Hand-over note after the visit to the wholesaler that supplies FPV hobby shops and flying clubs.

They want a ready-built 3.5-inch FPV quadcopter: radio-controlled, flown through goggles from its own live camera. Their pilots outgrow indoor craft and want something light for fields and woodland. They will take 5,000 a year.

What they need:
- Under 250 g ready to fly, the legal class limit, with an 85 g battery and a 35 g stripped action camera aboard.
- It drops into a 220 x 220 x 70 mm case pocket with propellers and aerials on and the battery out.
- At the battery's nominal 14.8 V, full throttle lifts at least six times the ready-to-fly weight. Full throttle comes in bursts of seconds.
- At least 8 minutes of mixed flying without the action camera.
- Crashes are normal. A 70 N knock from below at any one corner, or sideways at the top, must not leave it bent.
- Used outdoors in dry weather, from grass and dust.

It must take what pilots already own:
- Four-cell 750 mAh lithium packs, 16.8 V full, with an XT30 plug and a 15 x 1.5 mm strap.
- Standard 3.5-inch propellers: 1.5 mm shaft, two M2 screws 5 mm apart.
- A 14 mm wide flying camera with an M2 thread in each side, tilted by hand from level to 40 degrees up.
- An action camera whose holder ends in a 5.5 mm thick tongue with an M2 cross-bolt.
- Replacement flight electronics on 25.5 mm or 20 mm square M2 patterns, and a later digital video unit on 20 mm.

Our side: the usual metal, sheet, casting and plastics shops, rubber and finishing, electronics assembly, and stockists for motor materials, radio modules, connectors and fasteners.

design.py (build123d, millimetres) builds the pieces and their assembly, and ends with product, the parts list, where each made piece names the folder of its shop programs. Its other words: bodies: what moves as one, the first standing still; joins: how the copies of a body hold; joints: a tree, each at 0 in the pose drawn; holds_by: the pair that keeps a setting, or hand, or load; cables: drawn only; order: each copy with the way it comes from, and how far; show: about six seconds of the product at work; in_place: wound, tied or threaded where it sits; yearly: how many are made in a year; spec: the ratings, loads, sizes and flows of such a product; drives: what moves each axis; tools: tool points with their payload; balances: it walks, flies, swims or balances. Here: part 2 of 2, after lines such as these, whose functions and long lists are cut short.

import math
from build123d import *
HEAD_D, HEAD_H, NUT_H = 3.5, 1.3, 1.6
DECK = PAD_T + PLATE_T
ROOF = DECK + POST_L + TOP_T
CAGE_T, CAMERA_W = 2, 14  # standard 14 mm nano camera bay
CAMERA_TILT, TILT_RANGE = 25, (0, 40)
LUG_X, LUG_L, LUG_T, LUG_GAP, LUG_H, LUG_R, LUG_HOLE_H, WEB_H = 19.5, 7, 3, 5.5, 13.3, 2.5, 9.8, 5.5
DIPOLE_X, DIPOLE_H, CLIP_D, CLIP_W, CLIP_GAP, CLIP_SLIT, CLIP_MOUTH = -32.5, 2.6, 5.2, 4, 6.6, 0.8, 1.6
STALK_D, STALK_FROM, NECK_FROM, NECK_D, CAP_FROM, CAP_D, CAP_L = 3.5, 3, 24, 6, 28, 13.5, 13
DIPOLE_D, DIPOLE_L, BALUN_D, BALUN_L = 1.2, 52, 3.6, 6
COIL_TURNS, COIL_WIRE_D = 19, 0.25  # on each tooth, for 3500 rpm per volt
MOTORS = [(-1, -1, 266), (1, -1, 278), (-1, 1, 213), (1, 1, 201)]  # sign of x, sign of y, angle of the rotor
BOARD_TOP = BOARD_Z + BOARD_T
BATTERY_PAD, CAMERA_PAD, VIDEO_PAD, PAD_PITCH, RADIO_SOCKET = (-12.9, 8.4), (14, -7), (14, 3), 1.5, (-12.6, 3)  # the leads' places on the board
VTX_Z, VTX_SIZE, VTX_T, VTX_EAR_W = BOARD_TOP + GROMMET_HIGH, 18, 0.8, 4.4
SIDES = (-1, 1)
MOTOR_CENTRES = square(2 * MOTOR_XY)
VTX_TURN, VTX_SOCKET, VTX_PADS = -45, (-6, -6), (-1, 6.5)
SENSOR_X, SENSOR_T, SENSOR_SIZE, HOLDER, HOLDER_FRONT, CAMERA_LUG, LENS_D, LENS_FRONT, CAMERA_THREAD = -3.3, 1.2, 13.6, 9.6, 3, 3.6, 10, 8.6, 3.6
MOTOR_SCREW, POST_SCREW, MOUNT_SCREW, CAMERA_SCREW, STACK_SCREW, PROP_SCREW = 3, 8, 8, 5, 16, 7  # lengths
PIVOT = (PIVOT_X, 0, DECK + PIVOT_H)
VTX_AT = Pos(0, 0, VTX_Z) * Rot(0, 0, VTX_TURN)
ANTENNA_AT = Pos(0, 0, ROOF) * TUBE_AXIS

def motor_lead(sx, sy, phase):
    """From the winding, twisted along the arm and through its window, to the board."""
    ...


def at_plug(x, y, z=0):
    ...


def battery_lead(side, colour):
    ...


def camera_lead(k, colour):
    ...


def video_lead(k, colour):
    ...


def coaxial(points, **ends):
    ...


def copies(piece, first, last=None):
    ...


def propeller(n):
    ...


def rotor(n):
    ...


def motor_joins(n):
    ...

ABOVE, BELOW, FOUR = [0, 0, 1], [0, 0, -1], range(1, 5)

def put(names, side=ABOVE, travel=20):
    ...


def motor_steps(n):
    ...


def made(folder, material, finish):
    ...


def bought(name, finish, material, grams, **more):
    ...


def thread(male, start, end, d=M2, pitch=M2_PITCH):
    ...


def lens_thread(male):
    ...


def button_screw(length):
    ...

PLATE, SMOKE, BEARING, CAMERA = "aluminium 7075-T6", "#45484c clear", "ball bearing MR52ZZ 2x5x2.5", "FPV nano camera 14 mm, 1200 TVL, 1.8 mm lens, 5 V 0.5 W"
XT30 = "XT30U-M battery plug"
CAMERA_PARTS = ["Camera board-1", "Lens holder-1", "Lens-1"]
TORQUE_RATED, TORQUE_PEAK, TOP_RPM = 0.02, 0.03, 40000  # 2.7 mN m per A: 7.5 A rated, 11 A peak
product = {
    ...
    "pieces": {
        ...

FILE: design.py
        "Motor base": made("motor_base", "aluminium 7075-T6", "black anodised"),
        "Lamination": made("lamination", "electrical steel M270-35A", "steel"),
        "Bell": made("bell", "aluminium 7075-T6", "black anodised"),
        "Flux ring": made("flux_ring", "free-cutting steel 11SMnPb30", "blackened steel"),
        "Shaft": made("shaft", "stainless steel 420", "stainless steel"),
        "Flight board": made("flight_board", "FR4", "black plastic"),
        "Stack coat": bought("insulating epoxy resin powder, class F, fused on 0.1 mm thick", "#3f7d4e plastic", "resin", 0.05),
        "Winding": bought(f"enamelled copper wire {COIL_WIRE_D} mm, class H, nine coils of {COIL_TURNS} turns in delta, 14.8 V 11 A", "copper", "copper", 1.2),
        "Magnet": bought("N52H arc magnet 4 x 3.2 x 1.1", "nickel", "neodymium", 0.105),
        "Bearing outer ring": bought(BEARING, "steel", "steel", 0.13),
        "Bearing inner ring": bought(BEARING, "steel", "steel", 0.06),
        "Thrust washer": bought("brass shim washer 2.1 x 2.9 x 0.2", "brass", "brass", 0.005),
        "E-clip": {"bought": "DIN6799 1.5"},
        "Propeller screw": bought(f"propeller socket cap screw M2x{PROP_SCREW} with nylon locking patch", "blackened steel", "steel", 0.28, threads=[thread(True, (0, 0, 0), (0, 0, -PROP_SCREW))]),
        "Motor screw": button_screw(MOTOR_SCREW),
        "Post screw": button_screw(POST_SCREW),
        "Mount screw": button_screw(MOUNT_SCREW),
        "Camera screw": button_screw(CAMERA_SCREW),
        "Stack screw": {**button_screw(STACK_SCREW), "finish": "blackened steel"},
        "Nut": {"bought": "ISO4032 M2"},
        "Nylon nut": bought("nylon hexagon nut M2", "black plastic", "PA6", 0.02, threads=[thread(False, (0, 0, 0), (0, 0, NUT_H))]),
        "Grommet": bought("silicone damping grommet M2", "black rubber", "silicone", 0.1),
        "Tape wrap": bought("cloth harness tape 14 mm", "black fabric", "fabric", 0.06),
        "Fuse": bought("surface-mount fuse 40 A 60 V, 10.1 x 3.1 x 3.1", "white plastic", "FR4", 0.25),
        "Lead boot": bought("adhesive-lined heat-shrink sleeve 3 mm", "black plastic", "PVC", 0.008),
        "Video transmitter": bought("5.8 GHz video transmitter module 300 mW, 5 V 3 W", "#26262a plastic", "FR4", 1.5),
        "Camera board": bought(CAMERA, "#26262a plastic", "FR4", 0.6),
        "Lens holder": bought(CAMERA, "#8a8a92 plastic", "PC", 0.5,
                              threads=[lens_thread(False), *[thread(False, (0, s * CAMERA_W / 2, 0), (0, s * (CAMERA_W / 2 - CAMERA_THREAD), 0)) for s in SIDES]]),
        "Lens": bought(CAMERA, "black plastic", "PC", 0.9, threads=[lens_thread(True)]),
        "Video antenna": bought("5.8 GHz RHCP antenna with U.FL lead", "#2c3036 plastic", "ABS", 2),
        "Radio antenna": bought("2.4 GHz T dipole antenna with U.FL lead", "black plastic", "PVC", 0.5),
        "Battery plug": bought(XT30, "#f6c21c plastic", "PA6", 0.55),
        "Plug contact": bought(XT30, "tin", "brass", 0.16),
        "Capacitor": bought("electrolytic capacitor 100 uF 25 V, 5 x 11", "#33363c plastic", "aluminium", 0.45),
        "Potting": bought("clear epoxy potting resin", "clear", "resin", 0.05),
        "Sleeve": bought("clear polyolefin heat-shrink sleeve 9.5 mm, 125 C", "clear", "HDPE", 0.06),
    },
    "bodies": {"frame": ["Bottom plate-1"], **{f"rotor {n}": rotor(n) for n in FOUR}, "camera": CAMERA_PARTS + copies("Camera screw", 1, 2)},
    "joins": [*[join for n in FOUR for join in motor_joins(n)], ["Battery pad-1", "Bottom plate-1", "glue"], ["Lead boot-1", "Flight board-1", "glue"], ["Fuse-1", "Flight board-1", "solder"],
              ["Camera board-1", "Lens holder-1", "glue"],  # fixed inside the bought camera
              ["Video antenna-1", "Antenna mount-1", "press"], ["Radio antenna-1", "Antenna mount-1", "snap"],
              *[["Capacitor-1", contact, "solder"] for contact in copies("Plug contact", 1, 2)],
              ["Potting-1", "Battery plug-1", "glue"], ["Sleeve-1", "Capacitor-1", "crimp"]],  # the sleeve is shrunk on by heat
    # Positive is the way in which each rotor lifts: 1 and 4 anticlockwise, 2 and 3 clockwise, seen from above
    "joints": [*[{"name": f"motor {n}", "type": "hinge", "on": "frame", "moves": f"rotor {n}", "at": [x, y, DECK], "axis": ABOVE if x * y > 0 else BELOW}
                 for n, (x, y) in zip(FOUR, MOTOR_CENTRES)],
               # The tilt has no stop: it is set by hand, within TILT_RANGE in use, and only the leads keep it from turning all round
               {"name": "camera tilt", "type": "hinge", "on": "frame", "moves": "camera", "at": list(PIVOT), "axis": [0, -1, 0],
                "holds_by": ["Camera screw-1", "Cage plate-1"]}],
    "drives": [{"joint": f"motor {n}", "by": [f"Winding-{n}", f"Flux ring-{n}"], "rated": TORQUE_RATED, "peak": TORQUE_PEAK, "speed": 6 * TOP_RPM} for n in FOUR],
    "tools": [{"on": "Camera mount-1", "at": [LUG_X, 0, ROOF + LUG_HOLE_H], "payload_kg": 0.035}],
    "balances": True,
    # Rails: VBAT, 14.8 V (16.8 V full) from the pack on the XT30 plug, by the red and black 18 AWG leads to the board's fuse, shunt, bridges and gate drivers.
    #        A flight takes 5 A in the mean; plug and leads bear 15 A for good, and the 44 A of four motors at their peak for the seconds of a climb; then the board cuts back to 15 A.
    #        +5V, 1.5 A, from the board's step-down converter: camera 0.1 A, video transmitter 0.65 A.
    #        +3V3 from the board's linear regulator: processor, gyro, display chip, receiver, motor controllers.
    # Motors 1 to 4: a six-transistor bridge each on the board (11 A peak), by three twisted leads soldered to it. No brakes or encoders.
    #        The controllers report each rotor's speed, and the processor limits it to TOP_RPM, where a propeller takes 0.027 N m and 10 A.
    # Camera: three leads (video, 5 V, ground). Video transmitter: four (5 V, ground, video, control). Each antenna: one coaxial lead.
    # Stop: the radio's arming switch, or a lost link, shuts all bridges; pulling the plug isolates. The 40 A fuse opens on a short behind it; the board measures volts and amps and warns.
    # The pack lies under the pad in a hook-and-loop strap, which runs over the deck and down through its two slots; the pilot fits both
    "cables": [*[motor_lead(sx, sy, phase) for sx, sy, _ in MOTORS for phase in range(3)], battery_lead(-1, "red"), battery_lead(1, "black"),
               *[camera_lead(k, colour) for k, colour in enumerate(("yellow", "red", "black"))],
               *[video_lead(k, colour) for k, colour in enumerate(("red", "black", "yellow", "green"))],
               coaxial([(VTX_AT * Pos(*VTX_SOCKET, VTX_T + 2)).position, (-13.5, 0, 22.5), (-16.5, 0, 27.5), (ANTENNA_AT * Pos(0, 0, STALK_FROM)).position], last=(-1, 0, 1)),
               coaxial([(*RADIO_SOCKET, BOARD_TOP), (-20, 0, 15), (-29.5, 0, 21.5), (DIPOLE_X, 0, ROOF + DIPOLE_H - BALUN_D)], last=(0, 0, 1))],
    "order": [
        {"put": ["Bottom plate-1"]},
        *[step for n in FOUR for step in motor_steps(n)], put(copies("Motor screw", 1, 16), BELOW),
        put(copies("Stack screw", 1, 4), BELOW), put(copies("Nylon nut", 1, 4)),
        {"group": "board", "steps": [{"put": ["Flight board-1"]}, put(["Fuse-1"]), put(["Lead boot-1"]),
                                     *[put([f"Grommet-{n}"], (sx, sy, 0), 10) for n, (sx, sy, _) in zip(FOUR, MOTORS)]]},
        put(["@board"]),  # the motor leads rise to it through the arms' windows and are soldered
        put(["Video transmitter-1"]), put(copies("Nylon nut", 5, 8)), {"put": copies("Tape wrap", 1, 4), "in_place": "wound"},
        put(copies("Post", 1, 4)), put(copies("Post screw", 1, 4), BELOW),
        {"group": "cage", "steps": [{"put": CAMERA_PARTS}, *[put([f"{piece}-{n}"], (0, s, 0), 10) for piece in ("Cage plate", "Camera screw") for n, s in zip(FOUR, SIDES)]]},
        put(["@cage"], travel=35),
        {"group": "roof", "steps": [{"put": ["Top plate-1"]}, put(["Camera mount-1"]), put(copies("Mount screw", 1, 2)), put(copies("Nut", 1, 2), BELOW)]},
        put(["@roof"]), put(["Antenna mount-1"]), put(copies("Post screw", 5, 8)),
        put(["Radio antenna-1"], travel=8), put(["Video antenna-1"], (-1, 0, 1)),
        {"group": "lead", "steps": [{"put": ["Battery plug-1", *copies("Plug contact", 1, 2)]}, put(["Capacitor-1"]), {"put": ["Potting-1"], "in_place": "poured"},
                                    put(["Sleeve-1"], at_plug(-1, 0) - at_plug(0, 0))]},
        put(["@lead"]), put(["Battery pad-1"], BELOW),
        put([propeller(n) for n in FOUR]), put(copies("Propeller screw", 1, 8)),
    ],
    "show": [*[{"move": {"camera tilt": angle - CAMERA_TILT}, "seconds": 0.85} for angle in TILT_RANGE],
             {"move": {f"motor {n}": 360 for n in FOUR}, "seconds": 1.3},
             {"move": {f"motor {n}": 2880 for n in FOUR}, "seconds": 3, "steady": True}],
    "spec": {"grams": 87, "volts": 14.8, "mates": [["Bottom plate-1", "holes 25.5"], ["Top plate-1", "holes 20"]],
             "loads": [{"on": f"Motor base-{n}", "newtons": 4, "way": ABOVE} for n in FOUR]},
}
